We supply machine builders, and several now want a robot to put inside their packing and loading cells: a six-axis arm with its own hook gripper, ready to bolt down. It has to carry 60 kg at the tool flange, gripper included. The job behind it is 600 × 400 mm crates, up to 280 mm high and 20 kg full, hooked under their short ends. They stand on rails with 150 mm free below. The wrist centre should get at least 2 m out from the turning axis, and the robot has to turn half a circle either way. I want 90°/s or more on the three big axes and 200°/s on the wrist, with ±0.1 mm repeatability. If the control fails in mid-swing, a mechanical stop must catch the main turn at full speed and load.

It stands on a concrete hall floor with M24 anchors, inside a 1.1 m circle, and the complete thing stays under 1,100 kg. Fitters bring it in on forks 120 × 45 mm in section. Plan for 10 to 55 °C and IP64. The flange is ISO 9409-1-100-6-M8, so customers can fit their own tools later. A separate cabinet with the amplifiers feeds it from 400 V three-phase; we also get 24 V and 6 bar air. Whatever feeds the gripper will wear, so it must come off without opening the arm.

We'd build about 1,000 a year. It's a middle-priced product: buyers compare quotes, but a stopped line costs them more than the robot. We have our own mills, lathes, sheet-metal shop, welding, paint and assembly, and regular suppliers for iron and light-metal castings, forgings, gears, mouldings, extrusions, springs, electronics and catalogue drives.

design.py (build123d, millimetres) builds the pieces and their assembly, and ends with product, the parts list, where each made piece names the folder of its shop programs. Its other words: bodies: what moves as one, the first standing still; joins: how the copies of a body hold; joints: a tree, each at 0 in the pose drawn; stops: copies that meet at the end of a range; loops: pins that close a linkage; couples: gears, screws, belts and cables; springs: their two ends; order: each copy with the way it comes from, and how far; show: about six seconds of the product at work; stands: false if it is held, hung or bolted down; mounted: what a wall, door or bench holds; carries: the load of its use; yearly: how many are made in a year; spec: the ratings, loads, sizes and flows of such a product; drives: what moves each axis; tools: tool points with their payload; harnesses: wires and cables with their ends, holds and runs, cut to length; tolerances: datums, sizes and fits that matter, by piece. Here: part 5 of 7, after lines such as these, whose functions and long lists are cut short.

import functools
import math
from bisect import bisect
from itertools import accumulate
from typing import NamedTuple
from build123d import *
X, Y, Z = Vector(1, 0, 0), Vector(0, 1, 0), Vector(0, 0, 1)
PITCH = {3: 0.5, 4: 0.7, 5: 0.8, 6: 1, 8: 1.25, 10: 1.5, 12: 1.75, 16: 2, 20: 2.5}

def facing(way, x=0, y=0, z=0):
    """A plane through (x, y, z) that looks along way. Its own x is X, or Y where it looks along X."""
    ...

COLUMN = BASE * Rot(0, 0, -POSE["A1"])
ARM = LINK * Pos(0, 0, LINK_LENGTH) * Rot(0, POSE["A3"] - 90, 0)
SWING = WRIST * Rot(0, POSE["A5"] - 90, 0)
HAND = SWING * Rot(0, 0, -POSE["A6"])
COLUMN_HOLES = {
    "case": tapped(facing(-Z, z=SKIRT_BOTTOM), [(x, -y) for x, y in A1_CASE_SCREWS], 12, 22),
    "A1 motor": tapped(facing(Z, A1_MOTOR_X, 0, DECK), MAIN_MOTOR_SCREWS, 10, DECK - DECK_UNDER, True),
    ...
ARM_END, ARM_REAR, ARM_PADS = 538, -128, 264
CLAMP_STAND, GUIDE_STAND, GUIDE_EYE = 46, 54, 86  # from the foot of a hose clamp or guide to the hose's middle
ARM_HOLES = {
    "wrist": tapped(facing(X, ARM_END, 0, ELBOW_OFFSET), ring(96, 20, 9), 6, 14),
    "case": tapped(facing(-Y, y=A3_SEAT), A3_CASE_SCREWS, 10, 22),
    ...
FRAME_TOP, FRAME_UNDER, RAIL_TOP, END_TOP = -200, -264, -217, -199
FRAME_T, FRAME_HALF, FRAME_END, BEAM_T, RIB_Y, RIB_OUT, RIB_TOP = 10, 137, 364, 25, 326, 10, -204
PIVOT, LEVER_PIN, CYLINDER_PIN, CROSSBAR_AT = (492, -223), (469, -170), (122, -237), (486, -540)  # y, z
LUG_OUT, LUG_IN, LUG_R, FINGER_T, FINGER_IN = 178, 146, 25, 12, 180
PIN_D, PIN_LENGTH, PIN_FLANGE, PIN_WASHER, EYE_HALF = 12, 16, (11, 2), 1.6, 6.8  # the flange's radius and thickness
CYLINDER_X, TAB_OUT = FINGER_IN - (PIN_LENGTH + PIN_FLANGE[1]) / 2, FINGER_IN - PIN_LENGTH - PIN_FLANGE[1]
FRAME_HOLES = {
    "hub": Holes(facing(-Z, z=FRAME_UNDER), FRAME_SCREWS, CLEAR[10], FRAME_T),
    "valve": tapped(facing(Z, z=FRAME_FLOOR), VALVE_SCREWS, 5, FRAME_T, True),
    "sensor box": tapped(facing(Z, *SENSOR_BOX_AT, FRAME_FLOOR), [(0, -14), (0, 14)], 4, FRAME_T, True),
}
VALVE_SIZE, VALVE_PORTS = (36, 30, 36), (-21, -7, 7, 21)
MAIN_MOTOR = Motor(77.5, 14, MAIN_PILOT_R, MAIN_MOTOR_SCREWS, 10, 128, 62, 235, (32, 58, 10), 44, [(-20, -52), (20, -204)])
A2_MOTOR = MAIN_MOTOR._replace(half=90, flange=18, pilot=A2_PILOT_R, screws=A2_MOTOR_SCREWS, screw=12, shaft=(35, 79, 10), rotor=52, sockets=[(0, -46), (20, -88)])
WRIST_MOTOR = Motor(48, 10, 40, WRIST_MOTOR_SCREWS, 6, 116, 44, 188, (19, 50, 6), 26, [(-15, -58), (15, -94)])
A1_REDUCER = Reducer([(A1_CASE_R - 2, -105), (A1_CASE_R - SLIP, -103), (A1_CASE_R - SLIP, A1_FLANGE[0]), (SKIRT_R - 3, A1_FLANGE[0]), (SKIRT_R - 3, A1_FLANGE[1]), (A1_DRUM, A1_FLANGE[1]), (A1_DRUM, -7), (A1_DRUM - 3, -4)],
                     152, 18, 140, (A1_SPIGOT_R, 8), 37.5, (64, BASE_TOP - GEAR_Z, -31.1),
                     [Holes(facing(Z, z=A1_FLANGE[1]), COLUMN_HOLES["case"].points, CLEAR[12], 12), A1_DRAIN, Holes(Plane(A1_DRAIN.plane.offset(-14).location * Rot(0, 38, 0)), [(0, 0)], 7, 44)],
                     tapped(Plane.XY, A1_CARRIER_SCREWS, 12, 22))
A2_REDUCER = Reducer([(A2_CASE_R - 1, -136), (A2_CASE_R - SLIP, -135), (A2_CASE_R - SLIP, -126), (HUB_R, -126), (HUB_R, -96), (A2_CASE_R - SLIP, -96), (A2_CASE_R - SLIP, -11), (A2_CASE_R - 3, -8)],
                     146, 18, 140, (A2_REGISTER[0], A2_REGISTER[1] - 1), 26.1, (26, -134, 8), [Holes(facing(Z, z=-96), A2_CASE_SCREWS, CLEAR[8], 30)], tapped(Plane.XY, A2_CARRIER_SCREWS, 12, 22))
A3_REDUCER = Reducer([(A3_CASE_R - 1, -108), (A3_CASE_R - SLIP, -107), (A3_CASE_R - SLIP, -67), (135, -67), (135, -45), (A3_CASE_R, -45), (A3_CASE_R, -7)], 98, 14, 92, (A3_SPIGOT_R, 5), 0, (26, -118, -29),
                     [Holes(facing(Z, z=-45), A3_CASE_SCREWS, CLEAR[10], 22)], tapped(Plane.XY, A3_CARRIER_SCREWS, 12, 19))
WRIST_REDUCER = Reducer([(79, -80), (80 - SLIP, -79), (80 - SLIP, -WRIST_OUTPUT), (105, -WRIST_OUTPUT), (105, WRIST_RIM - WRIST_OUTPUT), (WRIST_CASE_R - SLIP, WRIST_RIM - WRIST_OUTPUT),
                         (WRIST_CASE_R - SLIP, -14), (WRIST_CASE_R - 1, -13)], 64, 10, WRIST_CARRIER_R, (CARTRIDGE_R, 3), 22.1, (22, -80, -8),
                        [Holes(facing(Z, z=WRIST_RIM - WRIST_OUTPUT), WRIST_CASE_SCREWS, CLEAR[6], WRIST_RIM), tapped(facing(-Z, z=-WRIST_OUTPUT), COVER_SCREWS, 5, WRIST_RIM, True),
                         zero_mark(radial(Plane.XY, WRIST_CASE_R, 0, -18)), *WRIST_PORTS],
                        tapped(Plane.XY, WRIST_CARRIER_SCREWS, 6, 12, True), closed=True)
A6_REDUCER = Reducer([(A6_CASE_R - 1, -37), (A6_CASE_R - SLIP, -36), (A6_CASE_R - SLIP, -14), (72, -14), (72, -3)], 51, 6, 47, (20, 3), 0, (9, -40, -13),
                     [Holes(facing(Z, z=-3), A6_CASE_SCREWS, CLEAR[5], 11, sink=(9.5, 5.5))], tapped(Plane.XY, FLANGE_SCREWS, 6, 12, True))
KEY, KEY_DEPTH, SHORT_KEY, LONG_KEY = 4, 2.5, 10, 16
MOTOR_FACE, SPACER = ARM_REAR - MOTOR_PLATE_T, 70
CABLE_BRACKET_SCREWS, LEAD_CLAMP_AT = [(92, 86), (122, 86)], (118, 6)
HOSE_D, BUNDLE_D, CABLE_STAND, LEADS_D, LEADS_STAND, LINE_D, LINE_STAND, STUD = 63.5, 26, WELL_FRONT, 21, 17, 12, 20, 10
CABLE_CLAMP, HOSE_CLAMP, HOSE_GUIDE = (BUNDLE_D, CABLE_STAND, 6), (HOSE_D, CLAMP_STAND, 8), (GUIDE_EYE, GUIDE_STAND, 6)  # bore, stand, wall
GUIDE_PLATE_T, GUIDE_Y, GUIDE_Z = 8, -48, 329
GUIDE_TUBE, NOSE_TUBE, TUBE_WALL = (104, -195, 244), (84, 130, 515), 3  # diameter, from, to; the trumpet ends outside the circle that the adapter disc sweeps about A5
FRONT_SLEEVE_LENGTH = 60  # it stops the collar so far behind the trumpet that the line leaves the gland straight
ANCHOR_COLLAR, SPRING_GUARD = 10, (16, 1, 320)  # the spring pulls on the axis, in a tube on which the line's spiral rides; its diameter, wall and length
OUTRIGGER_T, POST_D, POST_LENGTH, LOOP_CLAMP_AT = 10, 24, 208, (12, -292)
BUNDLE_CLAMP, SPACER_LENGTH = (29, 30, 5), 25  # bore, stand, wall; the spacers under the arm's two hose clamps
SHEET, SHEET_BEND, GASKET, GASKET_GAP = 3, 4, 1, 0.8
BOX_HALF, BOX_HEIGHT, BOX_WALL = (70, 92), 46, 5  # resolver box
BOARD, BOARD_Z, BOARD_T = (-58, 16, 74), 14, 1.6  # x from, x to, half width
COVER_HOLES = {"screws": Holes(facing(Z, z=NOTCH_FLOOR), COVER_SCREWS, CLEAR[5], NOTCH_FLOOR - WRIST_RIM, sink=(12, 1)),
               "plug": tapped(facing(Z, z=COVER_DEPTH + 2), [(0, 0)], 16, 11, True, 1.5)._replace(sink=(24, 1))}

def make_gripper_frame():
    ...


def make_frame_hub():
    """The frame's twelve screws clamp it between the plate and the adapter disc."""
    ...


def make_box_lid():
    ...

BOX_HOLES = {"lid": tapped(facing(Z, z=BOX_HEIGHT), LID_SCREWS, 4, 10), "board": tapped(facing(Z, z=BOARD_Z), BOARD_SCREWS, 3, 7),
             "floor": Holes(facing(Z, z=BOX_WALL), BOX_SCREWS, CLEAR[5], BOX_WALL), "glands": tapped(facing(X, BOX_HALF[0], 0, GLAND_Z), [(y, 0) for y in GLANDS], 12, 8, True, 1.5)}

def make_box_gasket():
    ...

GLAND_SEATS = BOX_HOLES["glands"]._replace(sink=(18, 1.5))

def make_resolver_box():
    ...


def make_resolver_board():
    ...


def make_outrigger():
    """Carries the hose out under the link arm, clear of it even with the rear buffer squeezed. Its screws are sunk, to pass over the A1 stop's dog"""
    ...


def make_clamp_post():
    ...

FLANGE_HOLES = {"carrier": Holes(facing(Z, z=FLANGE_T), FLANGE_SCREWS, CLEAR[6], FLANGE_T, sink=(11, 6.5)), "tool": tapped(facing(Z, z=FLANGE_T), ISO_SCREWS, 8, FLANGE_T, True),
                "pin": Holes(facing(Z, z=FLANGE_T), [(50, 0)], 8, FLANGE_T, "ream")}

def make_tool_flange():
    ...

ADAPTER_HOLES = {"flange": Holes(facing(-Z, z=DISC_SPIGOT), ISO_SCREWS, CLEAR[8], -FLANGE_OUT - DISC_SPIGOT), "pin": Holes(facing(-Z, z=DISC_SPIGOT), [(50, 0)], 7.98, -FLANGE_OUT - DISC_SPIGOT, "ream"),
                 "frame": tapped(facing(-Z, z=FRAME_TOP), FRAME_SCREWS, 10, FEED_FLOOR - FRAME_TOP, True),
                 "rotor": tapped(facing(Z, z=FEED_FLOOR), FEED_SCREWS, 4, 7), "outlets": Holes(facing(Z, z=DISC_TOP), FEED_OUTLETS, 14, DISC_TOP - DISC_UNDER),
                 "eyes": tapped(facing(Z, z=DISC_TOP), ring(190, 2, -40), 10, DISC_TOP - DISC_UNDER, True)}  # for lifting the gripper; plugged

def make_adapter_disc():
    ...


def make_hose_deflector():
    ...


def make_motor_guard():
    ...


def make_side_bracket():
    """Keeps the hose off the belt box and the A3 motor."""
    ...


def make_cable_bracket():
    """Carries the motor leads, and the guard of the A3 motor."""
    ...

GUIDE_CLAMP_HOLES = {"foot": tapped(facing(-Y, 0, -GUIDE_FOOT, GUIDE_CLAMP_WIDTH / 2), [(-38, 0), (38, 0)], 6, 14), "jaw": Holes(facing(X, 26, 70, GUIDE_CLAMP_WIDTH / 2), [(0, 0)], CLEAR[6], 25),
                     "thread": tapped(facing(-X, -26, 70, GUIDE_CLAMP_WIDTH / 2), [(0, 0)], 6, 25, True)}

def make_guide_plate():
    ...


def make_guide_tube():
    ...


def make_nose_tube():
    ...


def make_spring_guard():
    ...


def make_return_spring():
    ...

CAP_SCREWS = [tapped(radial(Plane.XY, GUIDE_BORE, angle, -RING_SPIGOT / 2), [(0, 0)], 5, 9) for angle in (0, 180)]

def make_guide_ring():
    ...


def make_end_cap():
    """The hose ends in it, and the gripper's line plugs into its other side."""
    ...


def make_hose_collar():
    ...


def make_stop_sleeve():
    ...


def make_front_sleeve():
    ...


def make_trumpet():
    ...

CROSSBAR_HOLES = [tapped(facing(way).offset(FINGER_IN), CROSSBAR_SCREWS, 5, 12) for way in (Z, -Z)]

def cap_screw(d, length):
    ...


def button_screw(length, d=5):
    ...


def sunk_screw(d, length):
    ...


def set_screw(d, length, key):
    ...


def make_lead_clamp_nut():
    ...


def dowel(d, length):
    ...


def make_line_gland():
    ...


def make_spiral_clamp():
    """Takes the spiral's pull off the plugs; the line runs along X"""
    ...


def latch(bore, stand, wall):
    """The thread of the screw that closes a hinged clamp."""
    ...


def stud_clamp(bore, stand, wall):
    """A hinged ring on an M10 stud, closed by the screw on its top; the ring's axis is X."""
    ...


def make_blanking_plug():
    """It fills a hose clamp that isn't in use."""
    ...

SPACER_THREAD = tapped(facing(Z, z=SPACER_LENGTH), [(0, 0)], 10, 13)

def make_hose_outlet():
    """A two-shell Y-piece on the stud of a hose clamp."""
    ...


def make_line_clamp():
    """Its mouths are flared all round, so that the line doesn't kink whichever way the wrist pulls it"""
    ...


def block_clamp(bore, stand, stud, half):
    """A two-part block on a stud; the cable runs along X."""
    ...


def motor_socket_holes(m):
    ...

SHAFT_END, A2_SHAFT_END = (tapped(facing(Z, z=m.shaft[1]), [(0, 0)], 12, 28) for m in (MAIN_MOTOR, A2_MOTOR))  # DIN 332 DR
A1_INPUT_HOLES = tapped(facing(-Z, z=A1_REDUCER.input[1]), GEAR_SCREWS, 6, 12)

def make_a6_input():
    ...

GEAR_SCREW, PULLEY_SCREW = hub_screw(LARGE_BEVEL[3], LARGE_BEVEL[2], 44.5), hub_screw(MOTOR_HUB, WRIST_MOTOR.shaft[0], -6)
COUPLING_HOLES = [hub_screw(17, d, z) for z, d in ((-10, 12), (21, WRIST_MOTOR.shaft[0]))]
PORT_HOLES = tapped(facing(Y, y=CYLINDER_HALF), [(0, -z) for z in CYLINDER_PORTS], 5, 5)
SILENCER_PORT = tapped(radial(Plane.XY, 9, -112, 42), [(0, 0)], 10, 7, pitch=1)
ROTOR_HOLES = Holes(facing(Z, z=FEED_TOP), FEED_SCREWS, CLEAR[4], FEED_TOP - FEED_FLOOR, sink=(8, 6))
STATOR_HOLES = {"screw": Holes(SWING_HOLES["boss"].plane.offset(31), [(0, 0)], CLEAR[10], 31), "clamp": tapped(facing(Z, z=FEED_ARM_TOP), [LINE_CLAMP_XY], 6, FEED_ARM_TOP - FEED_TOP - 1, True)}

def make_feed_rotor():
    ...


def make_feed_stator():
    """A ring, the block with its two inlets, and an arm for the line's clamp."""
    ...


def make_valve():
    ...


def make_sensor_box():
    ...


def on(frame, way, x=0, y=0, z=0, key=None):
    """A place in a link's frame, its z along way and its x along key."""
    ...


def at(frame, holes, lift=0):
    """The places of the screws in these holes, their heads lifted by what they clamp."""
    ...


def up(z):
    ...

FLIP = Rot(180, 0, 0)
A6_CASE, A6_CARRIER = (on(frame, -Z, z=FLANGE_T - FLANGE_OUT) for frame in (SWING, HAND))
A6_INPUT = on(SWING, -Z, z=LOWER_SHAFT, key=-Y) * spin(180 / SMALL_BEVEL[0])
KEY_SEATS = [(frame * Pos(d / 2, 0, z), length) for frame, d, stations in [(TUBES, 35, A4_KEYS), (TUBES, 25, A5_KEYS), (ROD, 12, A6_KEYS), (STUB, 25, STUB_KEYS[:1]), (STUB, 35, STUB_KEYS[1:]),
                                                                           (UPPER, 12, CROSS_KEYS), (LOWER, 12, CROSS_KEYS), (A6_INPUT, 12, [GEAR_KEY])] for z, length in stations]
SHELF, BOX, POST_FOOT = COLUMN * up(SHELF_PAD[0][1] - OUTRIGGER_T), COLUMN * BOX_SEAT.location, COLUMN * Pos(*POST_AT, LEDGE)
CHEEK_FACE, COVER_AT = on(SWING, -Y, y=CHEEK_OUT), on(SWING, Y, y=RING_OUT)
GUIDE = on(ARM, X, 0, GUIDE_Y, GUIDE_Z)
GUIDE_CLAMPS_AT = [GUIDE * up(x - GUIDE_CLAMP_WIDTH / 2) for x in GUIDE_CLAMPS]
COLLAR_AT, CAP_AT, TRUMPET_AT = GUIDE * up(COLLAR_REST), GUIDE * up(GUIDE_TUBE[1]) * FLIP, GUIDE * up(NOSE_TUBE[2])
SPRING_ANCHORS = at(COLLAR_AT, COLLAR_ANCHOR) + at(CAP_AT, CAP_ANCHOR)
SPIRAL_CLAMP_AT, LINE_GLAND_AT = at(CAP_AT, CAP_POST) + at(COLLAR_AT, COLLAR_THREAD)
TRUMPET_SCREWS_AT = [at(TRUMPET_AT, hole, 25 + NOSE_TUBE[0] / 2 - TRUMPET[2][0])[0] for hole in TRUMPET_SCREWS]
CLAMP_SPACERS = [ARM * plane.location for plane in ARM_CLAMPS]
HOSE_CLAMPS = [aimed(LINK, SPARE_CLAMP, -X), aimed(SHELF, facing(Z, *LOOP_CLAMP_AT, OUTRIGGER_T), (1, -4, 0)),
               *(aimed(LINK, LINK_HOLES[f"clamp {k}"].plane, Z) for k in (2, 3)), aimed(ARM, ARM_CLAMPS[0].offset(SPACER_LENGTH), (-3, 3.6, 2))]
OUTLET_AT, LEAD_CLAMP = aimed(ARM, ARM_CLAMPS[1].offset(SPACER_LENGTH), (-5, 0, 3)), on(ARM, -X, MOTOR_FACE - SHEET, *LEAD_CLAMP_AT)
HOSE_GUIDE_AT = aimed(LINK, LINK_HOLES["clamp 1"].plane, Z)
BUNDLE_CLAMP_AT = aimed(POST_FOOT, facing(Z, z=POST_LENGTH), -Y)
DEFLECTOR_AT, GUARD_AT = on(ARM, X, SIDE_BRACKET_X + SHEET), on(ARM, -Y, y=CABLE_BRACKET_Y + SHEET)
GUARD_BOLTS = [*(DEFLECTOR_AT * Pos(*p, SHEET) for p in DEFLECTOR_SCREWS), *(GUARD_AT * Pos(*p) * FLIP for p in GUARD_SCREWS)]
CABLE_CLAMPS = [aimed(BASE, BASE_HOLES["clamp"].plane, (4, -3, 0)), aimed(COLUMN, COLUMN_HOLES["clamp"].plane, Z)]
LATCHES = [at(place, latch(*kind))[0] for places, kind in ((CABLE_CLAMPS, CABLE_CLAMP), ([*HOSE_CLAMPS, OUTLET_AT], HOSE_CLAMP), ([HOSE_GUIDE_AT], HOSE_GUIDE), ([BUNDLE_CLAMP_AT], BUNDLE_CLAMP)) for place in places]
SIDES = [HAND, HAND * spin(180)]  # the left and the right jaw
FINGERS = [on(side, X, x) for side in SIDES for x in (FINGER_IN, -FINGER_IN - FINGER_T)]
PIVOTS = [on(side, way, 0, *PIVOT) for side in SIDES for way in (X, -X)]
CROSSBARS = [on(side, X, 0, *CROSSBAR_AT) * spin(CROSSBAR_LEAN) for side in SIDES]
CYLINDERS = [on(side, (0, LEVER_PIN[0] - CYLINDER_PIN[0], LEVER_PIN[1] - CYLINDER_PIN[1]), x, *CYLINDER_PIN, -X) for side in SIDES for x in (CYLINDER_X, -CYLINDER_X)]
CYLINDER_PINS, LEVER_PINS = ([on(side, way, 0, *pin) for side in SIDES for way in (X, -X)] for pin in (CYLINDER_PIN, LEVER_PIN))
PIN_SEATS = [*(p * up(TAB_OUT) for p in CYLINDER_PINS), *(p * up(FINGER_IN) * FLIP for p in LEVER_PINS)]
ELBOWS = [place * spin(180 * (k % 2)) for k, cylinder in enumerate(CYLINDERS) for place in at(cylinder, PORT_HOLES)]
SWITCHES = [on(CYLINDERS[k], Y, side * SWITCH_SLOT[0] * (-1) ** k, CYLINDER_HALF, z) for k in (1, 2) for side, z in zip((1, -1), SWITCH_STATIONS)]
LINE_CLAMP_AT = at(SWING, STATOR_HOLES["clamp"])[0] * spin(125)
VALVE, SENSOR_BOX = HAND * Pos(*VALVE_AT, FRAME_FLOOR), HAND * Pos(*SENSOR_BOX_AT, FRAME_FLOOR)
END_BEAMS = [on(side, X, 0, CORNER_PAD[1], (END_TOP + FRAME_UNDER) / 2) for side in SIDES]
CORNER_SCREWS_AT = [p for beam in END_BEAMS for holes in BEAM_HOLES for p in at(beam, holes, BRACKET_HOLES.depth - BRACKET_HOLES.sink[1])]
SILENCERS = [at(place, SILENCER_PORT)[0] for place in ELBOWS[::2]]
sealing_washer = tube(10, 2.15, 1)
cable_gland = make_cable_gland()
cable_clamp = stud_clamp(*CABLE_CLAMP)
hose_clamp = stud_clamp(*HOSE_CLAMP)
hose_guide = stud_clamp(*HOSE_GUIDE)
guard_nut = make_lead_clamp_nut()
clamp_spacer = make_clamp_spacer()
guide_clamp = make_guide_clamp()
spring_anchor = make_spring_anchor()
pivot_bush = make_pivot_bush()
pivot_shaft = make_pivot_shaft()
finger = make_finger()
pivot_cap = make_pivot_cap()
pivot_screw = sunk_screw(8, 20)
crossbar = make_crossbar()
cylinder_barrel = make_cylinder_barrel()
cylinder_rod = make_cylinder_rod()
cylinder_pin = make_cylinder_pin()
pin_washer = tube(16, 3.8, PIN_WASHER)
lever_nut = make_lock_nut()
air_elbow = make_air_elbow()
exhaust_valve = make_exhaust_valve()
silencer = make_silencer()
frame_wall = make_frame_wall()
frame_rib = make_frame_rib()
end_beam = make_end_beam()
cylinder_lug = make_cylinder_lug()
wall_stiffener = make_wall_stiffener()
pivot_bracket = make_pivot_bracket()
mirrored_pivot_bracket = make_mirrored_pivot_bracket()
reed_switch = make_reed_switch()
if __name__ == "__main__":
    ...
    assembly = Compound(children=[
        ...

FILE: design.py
        A6_INPUT * make_a6_input(),  # A6 reducer input-1
        *[p * cap_screw(5, 16) for p in at(A6_CASE, A6_REDUCER.case_holes[0])],  # A6 case screw
        A6_CARRIER * make_tool_flange(),  # Tool flange-1
        *[p * cap_screw(6, 16) for p in at(A6_CARRIER, FLANGE_HOLES["carrier"])],  # Flange screw
        # ---- resolver box and energy supply
        SHELF * make_outrigger(),  # Outrigger-1
        *[p * sunk_screw(10, 25) for p in at(COLUMN, COLUMN_HOLES["outrigger"], OUTRIGGER_T)],  # Outrigger screw
        POST_FOOT * up(15) * set_screw(10, 30, 5),  # Post stud-1
        BUNDLE_CLAMP_AT * stud_clamp(*BUNDLE_CLAMP),  # Bundle clamp-1
        POST_FOOT * make_clamp_post(),  # Clamp post-1
        BOX * make_resolver_box(),  # Resolver box-1
        *[p * sealing_washer for p in at(BOX, BOX_HOLES["floor"]) + at(COVER_AT, COVER_HOLES["screws"])],  # Sealing washer
        *[p * cap_screw(5, 12) for p in at(BOX, BOX_HOLES["floor"], 1)],  # Box screw
        BOX * up(BOARD_Z) * make_resolver_board(),  # Resolver board-1
        *[p * cap_screw(3, 6) for p in at(BOX, BOX_HOLES["board"], BOARD_T)],  # Board screw
        *[p * cable_gland for p in at(BOX, GLAND_SEATS)],  # Cable gland
        BOX * up(BOX_HEIGHT - 0.1) * make_box_gasket(),  # Box gasket-1
        BOX * up(BOX_HEIGHT + GASKET_GAP) * make_box_lid(),  # Box lid-1
        *[p * cap_screw(4, 12) for p in at(BOX, BOX_HOLES["lid"], GASKET_GAP + SHEET)],  # Lid screw
        *[p * cable_clamp for p in CABLE_CLAMPS],  # Cable clamp
        *[p * hose_clamp for p in HOSE_CLAMPS],  # Hose clamp
        HOSE_CLAMPS[0] * facing(X, z=CLAMP_STAND).location * make_blanking_plug(),  # Blanking plug-1
        *[p * clamp_spacer for p in CLAMP_SPACERS],  # Clamp spacer
        OUTLET_AT * make_hose_outlet(),  # Hose outlet-1
        HOSE_GUIDE_AT * hose_guide,  # Hose guide-1
        *[p * cap_screw(6, 25) for p in LATCHES],  # Clamp screw
        ARM * make_side_bracket(),  # Side bracket-1
        ARM * make_cable_bracket(),  # Cable bracket-1
        DEFLECTOR_AT * make_hose_deflector(),  # Hose deflector-1
        GUARD_AT * make_motor_guard(),  # Motor guard-1
        *[p * cap_screw(6, 16) for p in GUARD_BOLTS],  # Guard screw
        *[p * FLIP * up(2 * SHEET) * guard_nut for p in GUARD_BOLTS],  # Guard nut
        LEAD_CLAMP * block_clamp(LEADS_D, LEADS_STAND, 6, (12, 15)),  # Lead clamp-1
        LEAD_CLAMP * FLIP * up(SHEET) * make_lead_clamp_nut(),  # Lead clamp nut-1
        *[p * cap_screw(6, 12) for p in [*at(ARM, ARM_HOLES["bracket"], SHEET), *(on(ARM, -X, MOTOR_FACE - SHEET, y, z) for y, z in CABLE_BRACKET_SCREWS)]],  # Bracket screw
        ARM * up(ARM_PADS) * make_guide_plate(),  # Guide plate-1
        *[p * button_screw(20, 8) for p in at(ARM, ARM_HOLES["guide"], GUIDE_PLATE_T)],  # Guide plate screw
        *[p * guide_clamp for p in GUIDE_CLAMPS_AT],  # Guide clamp
        *[p * cap_screw(6, 20) for clamp in GUIDE_CLAMPS_AT for p in at(clamp, GUIDE_CLAMP_HOLES["foot"], GUIDE_PLATE_T)],  # Guide foot screw
        *[p * cap_screw(6, 45) for clamp in GUIDE_CLAMPS_AT for p in at(clamp, GUIDE_CLAMP_HOLES["jaw"])],  # Guide clamp screw
        GUIDE * up(GUIDE_TUBE[1]) * make_guide_tube(),  # Guide tube-1
        GUIDE * up(GUIDE_TUBE[2]) * make_guide_ring(),  # Guide ring-1
        CAP_AT * make_end_cap(),  # End cap-1
        *[p * button_screw(10) for hole in CAP_SCREWS for p in at(CAP_AT, hole, TUBE_WALL)],  # End cap screw
        GUIDE * up(NOSE_TUBE[1]) * make_nose_tube(),  # Nose tube-1
        TRUMPET_AT * make_trumpet(),  # Trumpet-1
        *[p * cap_screw(6, 25) for p in TRUMPET_SCREWS_AT],  # Trumpet screw
        GUIDE * up(NOSE_TUBE[1]) * make_stop_sleeve(),  # Stop sleeve-1
        TRUMPET_AT * up(-FRONT_SLEEVE_LENGTH) * make_front_sleeve(),  # Front sleeve-1
        COLLAR_AT * make_hose_collar(),  # Hose collar-1
        LINE_GLAND_AT * make_line_gland(),  # Line gland-1
        SPRING_ANCHORS[1] * up(ANCHOR_COLLAR) * make_return_spring(),  # Return spring-1
        SPRING_ANCHORS[1] * make_spring_guard(),  # Spring guard-1
        *[p * spring_anchor for p in SPRING_ANCHORS],  # Spring anchor
        SPIRAL_CLAMP_AT * make_spiral_clamp(),  # Spiral clamp-1
        # ---- gripper
        HAND * make_adapter_disc(),  # Adapter disc-1
        *[p * dowel(8, 28) for p in at(HAND, ADAPTER_HOLES["pin"], -10 - ADAPTER_HOLES["pin"].depth)],  # Flange pin
        *[p * cap_screw(8, 45) for p in at(HAND, ADAPTER_HOLES["flange"])],  # Adapter screw
        HAND * make_feed_rotor(),  # Feed-through rotor-1
        SWING * make_feed_stator(),  # Feed-through stator-1
        *[p * cap_screw(4, 25) for p in at(HAND, ROTOR_HOLES)],  # Feed-through screw
        *[p * cap_screw(10, 40) for p in at(SWING, STATOR_HOLES["screw"])],  # Torque arm screw
        HAND * make_frame_hub(),  # Frame hub-1
        HAND * make_gripper_frame(),  # Gripper frame-1
        *[on(side, X, FRAME_HALF - FRAME_T) * frame_wall for side in SIDES],  # Frame wall
        *[on(side, -Y, y=RIB_Y + FRAME_T / 2) * frame_rib for side in SIDES],  # Frame rib
        *[p * end_beam for p in END_BEAMS],  # End beam
        *[side * Pos((FRAME_HALF + TAB_OUT) / 2, y, CYLINDER_PIN[1]) * cylinder_lug for side in SIDES for y in (CYLINDER_PIN[0], -CYLINDER_PIN[0])],  # Cylinder lug
        *[side * Pos(FRAME_HALF + RIB_OUT / 2, 0, (RAIL_TOP + FRAME_UNDER) / 2) * wall_stiffener for side in SIDES],  # Wall stiffener
        *[side * pivot_bracket for side in SIDES],  # Pivot bracket
        *[side * mirrored_pivot_bracket for side in SIDES[::-1]],  # Mirrored pivot bracket
        *[p * cap_screw(10, 80) for p in at(HAND, FRAME_HOLES["hub"])],  # Frame screw
        *[p * cap_screw(8, 30) for p in CORNER_SCREWS_AT],  # Corner screw
        *[p * up(LUG_OUT) * pivot_bush for p in PIVOTS],  # Pivot bush
        *[p * pivot_shaft for p in PIVOTS[::2]],  # Pivot shaft
        *[p * finger for p in FINGERS],  # Finger
        *[p * up(FINGER_IN + FINGER_T) * pivot_cap for p in PIVOTS],  # Pivot cap
        *[p * up(FINGER_IN + FINGER_T + 6.76) * pivot_screw for p in PIVOTS],  # Pivot screw
        *[p * crossbar for p in CROSSBARS],  # Crossbar
        *[p * button_screw(20) for bar in CROSSBARS for end in CROSSBAR_HOLES for p in at(bar, end, FINGER_T)],  # Crossbar screw
        *[p * cylinder_barrel for p in CYLINDERS],  # Cylinder barrel
        *[p * cylinder_rod for p in CYLINDERS],  # Cylinder rod
        *[p * cylinder_pin for p in PIN_SEATS],  # Cylinder pin
        *[p * pin_washer for p in [*(p * up(PIN_LENGTH) for p in PIN_SEATS), *(p * up(FINGER_IN + FINGER_T) for p in LEVER_PINS)]],  # Pin washer
        *[p * up(PIN_LENGTH + PIN_WASHER) * cap_screw(8, 35) for p in PIN_SEATS[:4]],  # Cylinder screw
        *[p * up(PIN_LENGTH + PIN_WASHER) * cap_screw(8, 45) for p in PIN_SEATS[4:]],  # Lever screw
        *[p * up(FINGER_IN + FINGER_T + PIN_WASHER) * lever_nut for p in LEVER_PINS],  # Lever nut
        *[p * air_elbow for p in ELBOWS[1::2]],  # Air elbow
        *[p * exhaust_valve for p in ELBOWS[::2]],  # Exhaust valve
        *[p * silencer for p in SILENCERS],  # Silencer
        *[p * reed_switch for p in SWITCHES],  # Reed switch
        VALVE * make_valve(),  # Valve-1
        *[p * cap_screw(5, 40) for p in at(HAND, FRAME_HOLES["valve"], VALVE_SIZE[2] - 6)],  # Valve screw
        SENSOR_BOX * make_sensor_box(),  # Sensor box-1
        *[p * cap_screw(4, 30) for p in at(HAND, FRAME_HOLES["sensor box"], 21.5)],  # Sensor box screw
        LINE_CLAMP_AT * make_line_clamp(),  # Line clamp-1
    ])


# ---------------------------------------------------------------- the product

ORANGE, BLACK, PLASTIC, RUBBER, STEEL, BRIGHT = "#f2681c paint", "black paint", "black plastic", "black rubber", "steel", "aluminium"
IRON, S235, C45, GEAR_STEEL, NBR = "ductile iron", "mild steel S235", "steel C45", "case-hardening steel 16MnCr5", "rubber NBR"
AL_CAST, AL_BAR, AL_TUBE, AL_SHEET = "aluminium A356", "aluminium 6061-T6", "aluminium 6063-T6", "aluminium 5052-H32"
MAIN_SERVO = "AC servomotor 400 V, 155 mm flange, 20 N m, 4.5 kW, 3500 rpm, with shaft seal, resolver and 24 V holding brake 22 N m"
A2_SERVO = "AC servomotor 400 V, 180 mm flange, 30 N m, 6 kW, 3500 rpm, with shaft seal, resolver and 24 V holding brake 53 N m"
WRIST_SERVO = "AC servomotor 400 V, 96 mm flange, 4.5 N m, 1.5 kW, 4500 rpm, with shaft seal, resolver and 24 V holding brake 5 N m"
REDUCERS = {key: f"cycloidal reducer with output bearings and seal, {what}" for key, what in {
    "A1": "hollow, 340 mm, ratio 50, 2000 N m", "A2": "374 mm, ratio 185, 4400 N m", "A3": "220 mm, ratio 145, 1600 N m", "wrist": "hollow, 170 mm, ratio 81, 400 N m", "A6": "110 mm, ratio 59, 150 N m"}.items()}
AIR_CYLINDER = "pneumatic cylinder, bore 40, 6 bar, with magnet piston, end lock, rear eye and rod eye"
FEED_THROUGH = "hollow rotary feed-through, bore 148, one air way 8 bar and slip rings 7 x 24 V 1 A, with its bearing and torque arm"


def made(folder, material, finish, **more):
    return {"folder": folder, "material": material, "finish": finish, **more}


def standard(name, finish="zinc steel"):
    return {"bought": name, "finish": finish}


def unit(name, grams, finish, **more):
    return {"bought": name, "grams": grams, "finish": finish, **more}


def point(frame, x=0, y=0, z=0):
    return [round(v, 4) for v in (frame * Pos(x, y, z)).position]


def way(frame, direction=Z):
    return [round(v, 7) for v in ((frame * Pos(Vector(direction).normalized())).position - frame.position)]


def male(d, length, pitch=None, below=0):
    return [{"male": True, "d": d, "pitch": pitch or PITCH[d], "from": [0, 0, -below], "to": [0, 0, -below - length]}]


def female(*patterns):
    return [{"male": False, "d": h.d, "pitch": h.pitch or PITCH[h.d], "from": point(h.plane.location, u, v), "to": point(h.plane.location, u, v, -h.depth)}
            for h in patterns if h.kind == "tap" for u, v in h.points]


def copies(name, last, first=1):
    return [f"{name}-{k}" for k in range(first, last + 1)]


PIECES = {
    # base
    "Floor plate": made("floor_plate", S235, ORANGE),
    "Anchor cap": unit("flush blanking cap for 56 mm bore", 12, "#f2681c plastic", material="TPE"),
    "Base": made("base", IRON, ORANGE),
    "Foot pin": standard("ISO2338 16x45"),
    "Diamond pin": unit("flat-sided locating pin 16x45", 55, STEEL),
    "Foot washer": standard("ISO7089 M20"),
    "Foot bolt": standard("ISO4017 M20x65"),
    "Fork pocket": made("fork_pocket", S235, ORANGE),
    "Pocket screw": standard("ISO4762 M16x35"),
    "Panel gasket": made("panel_gasket", NBR, RUBBER),
    "Connector panel": made("connector_panel", S235, "zinc steel"),
    "Panel screw": standard("ISO4762 M5x16"),
    "Power socket": unit("heavy-duty bulkhead housing 24 B with gasket, PE bar and six crimp modules, each 3 x 40 A and 4 x 10 A, 830 V", 450, "grey paint"),
    "Socket screw": standard("ISO4762 M4x10"),
    "Data socket": unit("M23 panel socket, 12-pole", 50, STEEL, threads=male(20, 12, 1.5)),
    "Valve socket": unit("M12 panel socket, 8-pole", 20, STEEL, threads=male(16, 12, 1.5)),
    "Air inlet": unit("push-in bulkhead union for 6 mm hose", 25, STEEL, threads=male(16, 12, 1.5)),
    "Contact washer": unit("serrated contact washer M8, 8.2x18x1.4", 2.2, "zinc steel"),
    "Earth stud": standard("ISO4017 M8x12"),
    "Floor clip": unit("cable clamp 7 with M10 stud", 20, PLASTIC, threads=male(10, STUD)),
    "Stop housing": made("stop_housing", IRON, ORANGE),
    "Stop housing pin": standard("ISO2338 16x32"),
    "Stop housing screw": standard("ISO4762 M12x50"),
    "Stop rod": made("stop_rod", "alloy steel 42CrMo4", "zinc steel"),
    "Stop rod screw": standard("ISO4026 M8x10"),
    "Stop slider": made("stop_slider", C45, "zinc steel"),
    "A1 buffer": unit("polyurethane buffer ring 50x32.5x16, 95 Shore A", 22, RUBBER, material="TPU"),
    "Crush sleeve": made("crush_sleeve", S235, "zinc steel"),
    # A1 and the column
    "A1 reducer case": unit(REDUCERS["A1"], 21000, ORANGE, threads=female(*A1_REDUCER.case_holes)),
    "A1 reducer carrier": unit(REDUCERS["A1"], 19000, ORANGE, threads=female(A1_REDUCER.carrier_holes)),
    "A1 main bearing": unit(REDUCERS["A1"], 1900, STEEL),
    "A1 cycloid discs": unit(REDUCERS["A1"], 12000, STEEL),
    "A1 output seal": unit(REDUCERS["A1"], 90, RUBBER, material="rubber FKM"),
    "A1 reducer input": unit(REDUCERS["A1"], 4000, STEEL, threads=female(A1_INPUT_HOLES)),
    "A1 carrier screw": standard("ISO4762 M12x40"),
    "Cable tube": made("cable_tube", S235, "chrome"),
    "Tube grommet": unit("polyamide end bush for 70 mm bore", 12, PLASTIC, material="PA6"),
    "Centre gear": made("centre_gear", GEAR_STEEL, STEEL),
    "Gear screw": standard("ISO4762 M6x35"),
    "Column": made("column", IRON, ORANGE),
    "A1 case screw": standard("ISO4762 M12x30"),
    "Tube seal": unit("radial shaft seal 75x95x10 FKM", 45, RUBBER, material="rubber FKM"),
    "Oil plug": unit("magnetic screw plug DIN 908 M16x1.5", 22, STEEL, threads=male(16, 12, 1.5)),
    "Pipe plug": unit("pipe plug DIN 906 M12x1.5", 6.5, STEEL, threads=male(12, 10, 1.5)),
    "Pinion": made("pinion", GEAR_STEEL, STEEL),
    "Main motor stator": unit(MAIN_SERVO, 11000, BLACK, threads=female(motor_socket_holes(MAIN_MOTOR))),
    "Main motor rotor": unit(MAIN_SERVO, 5200, STEEL, threads=female(SHAFT_END)),
    "Main motor bearing": unit(MAIN_SERVO, 130, STEEL),
    "Main motor brake": unit(MAIN_SERVO, 2100, STEEL),
    "Main motor resolver": unit(MAIN_SERVO, 240, STEEL),
    "Main motor screw": standard("ISO4762 M10x30"),
    "Pinion washer": unit("large washer ISO 7093 M12", 22, STEEL),
    "Pinion screw": standard("ISO4762 M12x25"),
    "Input gear screw": standard("ISO4762 M12x40"),
    # A2 and the link arm
    "A2 reducer case": unit(REDUCERS["A2"], 26000, ORANGE),
    "A2 reducer carrier": unit(REDUCERS["A2"], 21000, ORANGE, threads=female(A2_REDUCER.carrier_holes)),
    "A2 main bearing": unit(REDUCERS["A2"], 1900, STEEL),
    "A2 cycloid discs": unit(REDUCERS["A2"], 13000, STEEL),
    "A2 output seal": unit(REDUCERS["A2"], 85, RUBBER, material="rubber FKM"),
    "A2 reducer input": unit(REDUCERS["A2"], 1400, STEEL),
    "A2 motor stator": unit(A2_SERVO, 14000, BLACK, threads=female(motor_socket_holes(A2_MOTOR))),
    "A2 motor rotor": unit(A2_SERVO, 7000, STEEL, threads=female(A2_SHAFT_END)),
    "A2 motor bearing": unit(A2_SERVO, 140, STEEL),
    "A2 motor brake": unit(A2_SERVO, 2800, STEEL),
    "A2 motor resolver": unit(A2_SERVO, 240, STEEL),
    "A2 motor screw": standard("ISO4762 M12x35"),
    "A2 carrier screw": standard("ISO4762 M12x40"),
    "Stop ring": made("stop_ring", IRON, ORANGE),
    "A2 buffer": unit("polyurethane stop buffer 40x30 with M10 stud, 95 Shore A", 75, RUBBER, material="TPU", threads=male(10, 14)),
    "Link arm": made("link_arm", IRON, ORANGE),
    "A2 case screw": standard("ISO4762 M8x90"),
    "Head cover": made("head_cover", AL_SHEET, ORANGE),
    "Head cover screw": standard("ISO7380 M5x10"),
    # A3 and the arm
    "A3 reducer case": unit(REDUCERS["A3"], 9500, ORANGE),
    "A3 reducer carrier": unit(REDUCERS["A3"], 6500, ORANGE, threads=female(A3_REDUCER.carrier_holes)),
    "A3 main bearing": unit(REDUCERS["A3"], 750, STEEL),
    "A3 cycloid discs": unit(REDUCERS["A3"], 3600, STEEL),
    "A3 output seal": unit(REDUCERS["A3"], 40, RUBBER, material="rubber FKM"),
    "A3 reducer input": unit(REDUCERS["A3"], 950, STEEL),
    "A3 carrier screw": standard("ISO4762 M12x40"),
    "Arm": made("arm", AL_CAST, ORANGE),
    "A3 case screw": standard("ISO4762 M10x55"),
    "A3 stop block": made("a3_stop_block", IRON, ORANGE),
    "A3 buffer": unit("polyurethane stop buffer 36x30 with M10 stud, 95 Shore A", 62, RUBBER, material="TPU", threads=male(10, 14)),
    "Gauge cartridge": unit("zeroing gauge cartridge M10 for a 6 mm pin", 11, STEEL, threads=male(10, 8)),
    "Hole plug": unit("screw plug M10 with collar", 9, STEEL, threads=male(10, 8)),
    "Window plug": unit("rubber blanking plug for 36 mm bore", 6, RUBBER, material=NBR),
    "Motor plate": made("motor_plate", AL_BAR, ORANGE),
    "Nut plate": made("nut_plate", S235, "zinc steel"),
    "Motor plate pin": standard("ISO2338 6x20"),
    "Small diamond pin": unit("flat-sided locating pin 6x20", 3.5, STEEL),
    "Motor plate screw": standard("ISO4762 M6x25"),
    "Motor spacer": made("motor_spacer", AL_BAR, BLACK),
    "Wrist motor stator": unit(WRIST_SERVO, 3500, BLACK, threads=female(motor_socket_holes(WRIST_MOTOR))),
    "Wrist motor rotor": unit(WRIST_SERVO, 1600, STEEL),
    "Wrist motor bearing": unit(WRIST_SERVO, 90, STEEL),
    "Wrist motor brake": unit(WRIST_SERVO, 750, STEEL),
    "Wrist motor resolver": unit(WRIST_SERVO, 170, STEEL),
    "Wrist motor washer": standard("ISO7089 M6"),
    "Wrist motor screw": standard("ISO4762 M6x25"),
    "A6 motor screw": standard("ISO4762 M6x90"),
    "Motor socket": unit("M23 angled swivel socket", 90, STEEL, threads=male(16, 6, 1.5)),
    "A2 power socket": unit("M40 angled swivel socket, 70 A", 260, STEEL, threads=male(16, 6, 1.5)),
    # the three drives through the arm
    "A4 drive tube": made("a4_drive_tube", C45, STEEL),
    "A5 drive tube": made("a5_drive_tube", C45, STEEL),
    "A6 drive shaft": made("a6_drive_shaft", "hardened shaft steel", STEEL),
    "Key": unit("parallel key DIN 6885 A 4x4x10", 1.2, STEEL),
    "Long key": unit("parallel key DIN 6885 A 4x4x16", 1.9, STEEL),
    "Snap ring": unit("snap ring without lugs for 12 mm shaft, 1 thick", 0.4, STEEL, material="spring steel", flexible=True),
    "A4 circlip": unit("circlip DIN 471 35x1.5", 4, STEEL, material="spring steel", flexible=True),
    "A5 circlip": unit("circlip DIN 471 25x1.2", 1.9, STEEL, material="spring steel", flexible=True),
    "Hub screw": standard("ISO4026 M5x6"),
    "A4 tube bearing inner ring": unit("ball bearing 61907-2RS, 35x55x10", 24, STEEL),
    "A4 tube bearing outer ring": unit("ball bearing 61907-2RS, 35x55x10", 56, STEEL),
    "A5 tube bearing inner ring": standard("BEARING 6805"),
    "A5 tube bearing outer ring": standard("BEARING 6805"),
    "A6 shaft bearing inner ring": standard("BEARING 6801"),
    "A6 shaft bearing outer ring": standard("BEARING 6801"),
    "A6 shaft seal": unit("sealing ring G 12x18x3 FKM", 1, RUBBER, material="rubber FKM"),
    "Needle bearing": unit("drawn cup needle bearing HK1212", 10, STEEL),
    "Steady bush": unit("sintered bronze bush 12x16x15, sized for bonding", 9, "bronze"),
    "A4 shaft pulley": unit("timing pulley AT5, 36 teeth, for 16 mm belt, bore 35, with hub", 84, BRIGHT),
    "A5 shaft pulley": unit("timing pulley AT5, 36 teeth, for 16 mm belt, bore 25, with hub", 107, BRIGHT),
    "A4 motor pulley": unit("timing pulley AT5, 36 teeth, for 16 mm belt, bore 19, long hub", 165, BRIGHT, threads=female(PULLEY_SCREW)),
    "A5 motor pulley": unit("timing pulley AT5, 36 teeth, for 16 mm belt, bore 19, with hub", 135, BRIGHT, threads=female(PULLEY_SCREW)),
    "Rear belt": unit("toothed belt 16 AT5/390", 22, RUBBER, material="TPU"),
    "Coupling": unit("keyed bellows coupling 12/19, 10 N m, 1 mm of axial give", 90, BRIGHT, threads=female(*COUPLING_HOLES)),
    "Coupling screw": standard("ISO4026 M5x6"),
    "Spacer plug": standard("ISO4762 M8x12"),
    # wrist
    "Wrist reducer case": unit(REDUCERS["wrist"], 4900, ORANGE, threads=female(*WRIST_REDUCER.case_holes)),
    "Wrist reducer carrier": unit(REDUCERS["wrist"], 2700, ORANGE, threads=female(WRIST_REDUCER.carrier_holes)),
    "Wrist main bearing": unit(REDUCERS["wrist"], 240, STEEL),
    "Wrist cycloid discs": unit(REDUCERS["wrist"], 1200, STEEL),
    "Wrist output seal": unit(REDUCERS["wrist"], 15, RUBBER, material="rubber FKM"),
    "Wrist reducer input": unit(REDUCERS["wrist"], 330, STEEL),
    "A4 input seal": unit("radial shaft seal 44x54x5 FKM", 7, RUBBER, material="rubber FKM"),
    "Wrist oil plug": unit("pipe plug DIN 906 M10x1", 3.7, STEEL, threads=male(10, 8, 1)),
    "Wrist case screw": standard("ISO4762 M6x25"),
    "Wrist body": made("wrist_body", AL_CAST, ORANGE),
    "A5 buffer": unit("rubber stop buffer 20x5 with M5 stud", 6, RUBBER, threads=male(5, 6)),
    "A4 carrier screw": standard("ISO4762 M6x20"),
    "A5 carrier screw": standard("ISO4762 M6x20"),
    "Bevel cartridge": made("bevel_cartridge", AL_BAR, BRIGHT),
    "A5 tube seal": unit("radial shaft seal 25x42x7 FKM", 11, RUBBER, material="rubber FKM"),
    "Cartridge screw": standard("ISO4762 M5x12"),
    "Cartridge bearing inner ring": standard("BEARING 6005"),
    "Cartridge bearing outer ring": standard("BEARING 6005"),
    "Large bevel gear": unit("hardened mitre gear, module 2, 32 teeth", 340, STEEL, threads=female(GEAR_SCREW)),
    "Small bevel gear": unit("hardened mitre gear, module 2, 20 teeth", 80, STEEL),
    "Large shim": unit("shim ring 25x32x0.5", 1.2, STEEL),
    "Small shim": unit("shim ring 12x14x0.5", 0.15, STEEL),
    "A5 stub shaft": made("a5_stub_shaft", C45, STEEL),
    "Stub circlip": unit("circlip DIN 471 35x1.5", 4, STEEL, material="spring steel", flexible=True),
    "Swing housing": made("swing_housing", AL_CAST, ORANGE),
    "Trunnion": made("trunnion", C45, STEEL),
    "Trunnion screw": standard("ISO4762 M5x35"),
    "Support bearing inner ring": unit("ball bearing 61814-2RS, 70x90x10", 42, STEEL),
    "Support bearing outer ring": unit("ball bearing 61814-2RS, 70x90x10", 98, STEEL),
    "Lower sleeve": made("lower_sleeve", C45, STEEL),
    "Sleeve screw": standard("ISO4762 M5x12"),
    "Cross shaft": made("cross_shaft", C45, STEEL),
    "Cross shaft seal": unit("radial shaft seal 15x24x7 FKM", 3.5, RUBBER, material="rubber FKM"),
    "Sleeve O-ring": {**standard("ORING 40x2", RUBBER), "material": NBR},
    "Pulley spacer": unit("spacer ring 12x16x7", 4.7, STEEL),

    "Cross bearing inner ring": standard("BEARING 6001"),
    "Cross bearing outer ring": standard("BEARING 6001"),
    "Cheek pulley": unit("timing pulley AT5, 33 teeth, for 16 mm belt, bore 12", 104, BRIGHT),
    "Cheek belt": unit("toothed belt 16 AT5/340", 20, RUBBER, material="TPU"),
    "Tensioner hub": unit("eccentric belt tensioner with needle roller 32x16", 34, STEEL),
    "Tensioner roller": unit("eccentric belt tensioner with needle roller 32x16", 78, STEEL),
    "Tensioner screw": standard("ISO7380 M5x40"),
    "Cheek gasket": made("cheek_gasket", NBR, RUBBER),
    "Cheek cover": made("cheek_cover", AL_SHEET, ORANGE),
    "Cheek screw": standard("ISO7380 M5x12"),
    "Cover gasket": made("cover_gasket", NBR, RUBBER),
    "Wrist cover": made("wrist_cover", AL_CAST, ORANGE),
    "Wrist cover screw": standard("ISO4762 M5x40"),
    "A6 reducer case": unit(REDUCERS["A6"], 1150, ORANGE),
    "A6 reducer carrier": unit(REDUCERS["A6"], 900, ORANGE, threads=female(A6_REDUCER.carrier_holes)),
    "A6 main bearing": unit(REDUCERS["A6"], 70, STEEL),
    "A6 cycloid discs": unit(REDUCERS["A6"], 340, STEEL),
    "A6 output seal": unit(REDUCERS["A6"], 5, RUBBER, material="rubber FKM"),
    "A6 reducer input": unit(REDUCERS["A6"], 70, STEEL),
    "A6 case screw": standard("ISO4762 M5x16"),
    "Tool flange": made("tool_flange", C45, "blackened steel"),
    "Flange screw": standard("ISO4762 M6x16"),
    # resolver box and energy supply
    "Outrigger": made("outrigger", S235, BLACK),
    "Outrigger screw": standard("ISO10642 M10x25"),
    "Clamp post": made("clamp_post", AL_BAR, BRIGHT),
    "Post stud": standard("ISO4026 M10x30"),
    "Bundle clamp": unit("hinged aluminium cable clamp 29, M10 stud", 70, BRIGHT, threads=male(10, STUD) + female(latch(*BUNDLE_CLAMP))),
    "Blanking plug": unit("blanking plug for hose clamp NW 48", 60, PLASTIC),
    "Clamp spacer": unit("hexagon spacer M10 x 25, male and female", 55, "zinc steel", threads=male(10, STUD) + female(SPACER_THREAD)),
    "Resolver box": made("resolver_box", AL_CAST, BLACK),
    "Sealing washer": unit("bonded sealing washer M5, 5.7x10x1", 0.4, STEEL),
    "Box screw": standard("ISO4762 M5x12"),
    "Resolver board": made("resolver_board", "FR4", "green plastic"),
    "Board screw": standard("ISO4762 M3x6"),
    "Cable gland": standard("GLAND M12", "brass"),  # with a contact spring for the screen
    "Box gasket": made("box_gasket", NBR, RUBBER),
    "Box lid": made("box_lid", AL_SHEET, BLACK),
    "Lid screw": standard("ISO4762 M4x12"),
    "Cable clamp": unit("cable clamp 26 on M10 stand-off", 120, PLASTIC, threads=male(10, STUD) + female(latch(*CABLE_CLAMP))),
    "Hose clamp": unit("hinged clamp for corrugated hose NW 48, M10 stud", 150, PLASTIC, threads=male(10, STUD) + female(latch(*HOSE_CLAMP))),
    "Hose outlet": unit("hinged Y-piece for corrugated hose NW 48 with a 26 mm branch, M10 stud", 320, PLASTIC, threads=male(10, STUD) + female(latch(*HOSE_CLAMP))),
    "Hose guide": unit("hinged guide ring for corrugated hose NW 48, M10 stud", 180, PLASTIC, threads=male(10, STUD) + female(latch(*HOSE_GUIDE))),
    "Clamp screw": standard("ISO4762 M6x25"),
    "Side bracket": made("side_bracket", AL_SHEET, BRIGHT),
    "Cable bracket": made("cable_bracket", AL_SHEET, BRIGHT),
    "Hose deflector": made("hose_deflector", AL_SHEET, BRIGHT),
    "Motor guard": made("motor_guard", AL_SHEET, BRIGHT),
    "Guard screw": standard("ISO4762 M6x16"),
    "Guard nut": standard("ISO4032 M6"),
    "Lead clamp": unit("cable clamp 21 with M6 stud", 20, PLASTIC, threads=male(6, STUD)),
    "Lead clamp nut": standard("ISO4032 M6"),
    "Bracket screw": standard("ISO4762 M6x12"),
    "Guide plate": made("guide_plate", AL_SHEET, "dark grey paint"),
    "Guide plate screw": standard("ISO7380 M8x20"),
    "Guide clamp": made("guide_clamp", AL_BAR, BLACK),
    "Guide foot screw": standard("ISO4762 M6x20"),
    "Guide clamp screw": standard("ISO4762 M6x45"),
    "Guide tube": made("guide_tube", AL_TUBE, BLACK),
    "Guide ring": made("guide_ring", AL_BAR, BLACK),
    "End cap": made("end_cap", AL_BAR, BLACK),
    "End cap screw": standard("ISO7380 M5x10"),
    "Nose tube": made("nose_tube", AL_TUBE, BLACK),
    "Trumpet": made("trumpet", AL_BAR, BLACK),
    "Trumpet screw": standard("ISO4762 M6x25"),
    "Stop sleeve": made("stop_sleeve", AL_BAR, BLACK),
    "Front sleeve": made("front_sleeve", AL_BAR, BLACK),
    "Hose collar": made("hose_collar", "acetal (POM)", PLASTIC),
    "Return spring": made("return_spring", "spring steel", STEEL),
    "Spring guard": made("spring_guard", AL_TUBE, BRIGHT),
    "Spring anchor": unit("spring anchor with collar and eye, M4x12", 17, "zinc steel", threads=male(4, 12)),
    "Line gland": unit("split cable gland M20x1.5 for leads with plugs, 12 mm", 12, PLASTIC, threads=male(20, 9, 1.5)),
    "Spiral clamp": unit("cable clamp 12 on M6 stand-off", 30, PLASTIC, threads=male(6, 6)),
    # gripper
    "Adapter disc": made("adapter_disc", AL_BAR, BRIGHT),
    "Flange pin": standard("ISO2338 8x28"),
    "Adapter screw": standard("ISO4762 M8x45"),
    "Feed-through rotor": unit(FEED_THROUGH, 950, BLACK),
    "Feed-through stator": unit(FEED_THROUGH, 850, BRIGHT, threads=female(STATOR_HOLES["clamp"])),
    "Feed-through screw": standard("ISO4762 M4x25"),
    "Torque arm screw": standard("ISO4762 M10x40"),
    "Frame hub": made("frame_hub", AL_BAR, ORANGE),
    "Gripper frame": made("gripper_frame", AL_SHEET, ORANGE),
    "Frame wall": made("frame_wall", AL_SHEET, ORANGE),
    "Frame rib": made("frame_rib", AL_SHEET, ORANGE),
    "End beam": made("end_beam", AL_BAR, ORANGE),
    "Cylinder lug": made("cylinder_lug", AL_BAR, ORANGE),
    "Wall stiffener": made("wall_stiffener", AL_BAR, ORANGE),
    "Pivot bracket": made("pivot_bracket", AL_CAST, ORANGE),
    "Mirrored pivot bracket": made("mirrored_pivot_bracket", AL_CAST, ORANGE),
    "Frame screw": standard("ISO4762 M10x80"),
    "Corner screw": standard("ISO4762 M8x30"),
    "Pivot bush": unit("flanged bronze bush 25x28x30", 38, "bronze"),
    "Pivot shaft": made("pivot_shaft", "stainless steel 303", STEEL),
    "Finger": made("finger", AL_BAR, BRIGHT),
    "Pivot cap": made("pivot_cap", "stainless steel 303", STEEL),
    "Pivot screw": standard("ISO10642 M8x20"),
    "Crossbar": made("crossbar", AL_BAR, BRIGHT),
    "Crossbar screw": standard("ISO7380 M5x20"),
    "Cylinder barrel": unit(AIR_CYLINDER, 900, BLACK, threads=female(PORT_HOLES)),
    "Cylinder rod": unit(AIR_CYLINDER, 350, STEEL),
    "Cylinder pin": made("cylinder_pin", "hardened shaft steel", "blackened steel"),
    "Pin washer": standard("ISO7089 M8"),
    "Cylinder screw": standard("ISO4762 M8x35"),
    "Lever screw": standard("ISO4762 M8x45"),
    "Lever nut": standard("ISO7040 M8"),
    "Air elbow": unit("M5 elbow with flow restrictor for 4 mm hose", 12, STEEL, threads=male(5, 4)),
    "Exhaust valve": unit("M5 quick-exhaust valve for 4 mm hose", 25, PLASTIC, threads=male(5, 4) + female(SILENCER_PORT)),
    "Silencer": unit("throttle silencer M10x1", 18, STEEL, threads=male(10, 6, 1)),
    "Reed switch": unit("cylinder reed switch 24 V with lead and slot clamp", 3, PLASTIC),
    "Valve": unit("5/2 solenoid valve 24 V 2 W on a manifold with pilot check valves", 380, BLACK),
    "Valve screw": standard("ISO4762 M5x40"),
    "Sensor box": unit("four-way M8 sensor junction box", 35, PLASTIC),
    "Sensor box screw": standard("ISO4762 M4x30"),
    "Line clamp": unit("flared cable clamp 12 with M6 stud", 25, PLASTIC, threads=male(6, 8)),
}


def keys(*seats):
    """The keys in these of KEY_SEATS, counted from 1."""
    lengths = [length for _, length in KEY_SEATS]
    return [f"{'Key' if lengths[k - 1] == SHORT_KEY else 'Long key'}-{lengths[:k].count(lengths[k - 1])}" for k in seats]


PIVOT_BRACKETS = [f"{name}-{k}" for k in (1, 2) for name in ("Pivot bracket", "Mirrored pivot bracket")]  # in the order of PIVOTS
BODIES = {
    "base": ["Floor plate-1", *copies("Anchor cap", 4), "Base-1", "Foot pin-1", "Diamond pin-1", *copies("Foot washer", 8), *copies("Foot bolt", 8), *copies("Fork pocket", 2), *copies("Pocket screw", 4),
        "Panel gasket-1", "Connector panel-1", *copies("Panel screw", 6), "Power socket-1", *copies("Socket screw", 4), "Data socket-1", "Valve socket-1", "Air inlet-1", *copies("Earth stud", 2),
        *copies("Contact washer", 2), "Stop housing-1", *copies("Stop housing pin", 2), *copies("Stop housing screw", 4), "Stop rod-1", "Stop rod screw-1", *copies("A1 buffer", 2), *copies("Crush sleeve", 2),
        "Floor clip-1", "A1 reducer carrier-1", "A1 cycloid discs-1", *copies("A1 carrier screw", 16), "Cable tube-1", *copies("Tube grommet", 2), "Cable clamp-1", "Clamp screw-1"],
    "stop slider": ["Stop slider-1"],
    "column": ["A1 reducer case-1", *copies("A1 main bearing", 2), "A1 output seal-1", "Column-1", *copies("A1 case screw", 18), "Tube seal-1", "Oil plug-1", "Main motor stator-1",
        *copies("Main motor bearing", 2), "Main motor brake-1", "Main motor resolver-1", *copies("Main motor screw", 4), "A2 reducer carrier-1", "A2 cycloid discs-1", "A2 motor stator-1",
        *copies("A2 motor bearing", 2), "A2 motor brake-1", "A2 motor resolver-1", *copies("A2 motor screw", 4), *copies("A2 carrier screw", 16), *copies("Gauge cartridge", 2), "Pipe plug-1",
        *copies("Motor socket", 3), "A2 power socket-1", "Outrigger-1", *copies("Outrigger screw", 3), "Post stud-1", "Clamp post-1", "Bundle clamp-1", "Resolver box-1", *copies("Sealing washer", 2), *copies("Box screw", 2), "Resolver board-1",
        *copies("Board screw", 4), *copies("Cable gland", 7), "Box gasket-1", "Box lid-1", *copies("Lid screw", 4), "Cable clamp-2", "Hose clamp-2",
        "Clamp screw-2", "Clamp screw-4", "Clamp screw-10"],
    "A1 gear": ["A1 reducer input-1", "Centre gear-1", *copies("Gear screw", 6)],
    "swing": ["Oil plug-2", "Feed-through stator-1", "Torque arm screw-1", "Line clamp-1", "Wrist reducer case-2", *copies("Wrist main bearing", 4, 3), "Wrist output seal-2", *copies("Wrist case screw", 40, 21), "Swing housing-1",
        "Support bearing outer ring-1", "Lower sleeve-1", *copies("Sleeve screw", 4), *copies("Cross bearing outer ring", 4, 3), "Cheek belt-1", "Tensioner hub-1", "Tensioner screw-1",
        "Cheek gasket-1", "Cheek cover-1", *copies("Cheek screw", 10), "Cover gasket-1", "Wrist cover-1", *copies("Wrist cover screw", 2), "A6 reducer case-1", *copies("A6 main bearing", 2),
        "A6 output seal-1", *copies("A6 case screw", 12), *copies("Sealing washer", 4, 3), *copies("Wrist oil plug", 8, 5), "Cross shaft seal-2", "Sleeve O-ring-2"],
    "link arm": ["Oil plug-3", "Pipe plug-2", "A2 reducer case-1", *copies("A2 main bearing", 2), "A2 output seal-1", "Stop ring-1", *copies("A2 buffer", 2), "Link arm-1", *copies("A2 case screw", 36),
        "Head cover-1", *copies("Head cover screw", 6), "A3 reducer carrier-1", "A3 cycloid discs-1", *copies("A3 carrier screw", 12), *copies("Hose clamp", 4, 3), "Hose guide-1", "Gauge cartridge-3",
        "Hose clamp-1", "Blanking plug-1", "Clamp screw-3", *copies("Clamp screw", 6, 5), "Clamp screw-9"],
    "A1 rotor": ["Pinion-1", "Main motor rotor-1", "Pinion washer-1", "Pinion screw-1"],
    "arm": ["Main motor stator-2", *copies("Main motor bearing", 4, 3), "Main motor brake-2", "Main motor resolver-2", *copies("Main motor screw", 8, 5), "A3 reducer case-1",
        *copies("A3 main bearing", 2), "A3 output seal-1", "Arm-1", *copies("A3 case screw", 16), "A3 stop block-1", *copies("A3 buffer", 2), *copies("Pipe plug", 4, 3),
        *copies("Window plug", 2), *copies("Nut plate", 2), *copies("Wrist motor washer", 8), "A4 input seal-1", *copies("Wrist oil plug", 2), "Lead clamp-1", "Lead clamp nut-1",
        *copies("Hole plug", 2), "Motor plate-1", "Motor plate pin-1", "Small diamond pin-1", *copies("Motor plate screw", 8), "Motor spacer-1", *copies("Wrist motor stator", 3),
        *copies("Wrist motor bearing", 6), *copies("Wrist motor brake", 3), *copies("Wrist motor resolver", 3), *copies("Wrist motor screw", 8), *copies("A6 motor screw", 4),
        *copies("Motor socket", 11, 4), "A4 tube bearing outer ring-1", "A5 tube bearing outer ring-1", *copies("Rear belt", 2), "Spacer plug-1", "Wrist reducer case-1",
        *copies("Wrist main bearing", 2), "Wrist output seal-1", *copies("Wrist case screw", 20), "Hose clamp-5", "Hose outlet-1", *copies("Clamp spacer", 2), *copies("Clamp screw", 8, 7), "Side bracket-1", "Cable bracket-1",
        "Hose deflector-1", "Motor guard-1", *copies("Guard screw", 4), *copies("Guard nut", 4),
        *copies("Bracket screw", 4), "Guide plate-1", *copies("Guide plate screw", 4), *copies("Guide clamp", 2), *copies("Guide foot screw", 4), *copies("Guide clamp screw", 2),
        "Guide tube-1", "Guide ring-1", "End cap-1", *copies("End cap screw", 2), "Valve socket-2", "Air inlet-2", "Nose tube-1", "Trumpet-1", *copies("Trumpet screw", 2),
        "Stop sleeve-1", "Front sleeve-1", "Spiral clamp-1", "Spring anchor-2", "Return spring-1", "Spring guard-1"],
    "A3 rotor": ["Main motor rotor-2", "Input gear screw-2", "A3 reducer input-1"],
    "A2 rotor": ["Input gear screw-1", "A2 reducer input-1", "A2 motor rotor-1"],
    "A4 rotor": ["Wrist motor rotor-1", "A4 motor pulley-1", "Hub screw-3"],
    "A5 rotor": ["Wrist motor rotor-2", "A5 motor pulley-1", "Hub screw-4"],
    "A6 shaft": ["Wrist motor rotor-3", "A6 drive shaft-1", *keys(5, 6), "Coupling-1", *copies("Coupling screw", 2), "Small bevel gear-1", "Small shim-1", "Snap ring-1", "Snap ring-5",
        "A6 shaft bearing inner ring-1"],
    "A4 shaft": ["A4 drive tube-1", *keys(1, 2), "A4 tube bearing inner ring-1", "A4 shaft pulley-1", "A4 circlip-1", "Wrist reducer input-1"],
    "A5 shaft": ["A5 drive tube-1", *keys(3, 4), "A5 tube bearing inner ring-1", "Needle bearing-1", "Steady bush-1", "A5 shaft pulley-1", "A5 circlip-1", "A6 shaft bearing outer ring-1",
        "A6 shaft seal-1", *copies("Cartridge bearing inner ring", 2), "Large bevel gear-1", "Large shim-1", "Hub screw-1"],
    "A5 input": [*keys(7, 8), "Wrist reducer input-2", "Large bevel gear-2", "Large shim-2", "Hub screw-2", "A5 stub shaft-1", "Stub circlip-1"],
    "A6 upper shaft": [*keys(9, 10), "Small bevel gear-2", "Small shim-2", "Snap ring-2", "Cross shaft-1", *copies("Cross bearing inner ring", 2), "Pulley spacer-1", "Cheek pulley-1", "Snap ring-6"],
    "A6 lower shaft": [*keys(11, 12), "Small bevel gear-3", "Small shim-3", "Snap ring-3", "Cross shaft-2", *copies("Cross bearing inner ring", 4, 3), "Pulley spacer-2", "Cheek pulley-2", "Snap ring-7"],
    "A6 input": [*keys(13), "Small bevel gear-4", "Small shim-4", "Snap ring-4", "A6 reducer input-1"],
    "wrist": [*copies("Wrist reducer carrier", 2), *copies("Wrist cycloid discs", 2), "Wrist body-1", *copies("A4 carrier screw", 20), *copies("A5 carrier screw", 16), "Bevel cartridge-1",
        *copies("Cartridge screw", 4), *copies("Cartridge bearing outer ring", 2), "Trunnion-1", *copies("Trunnion screw", 4), "Support bearing inner ring-1",
        *copies("Cross bearing outer ring", 2), "A4 input seal-2", "A5 tube seal-1", "Cross shaft seal-1", "Sleeve O-ring-1", *copies("Wrist oil plug", 4, 3), *copies("A5 buffer", 2)],
    "tension roller": ["Tensioner roller-1"],
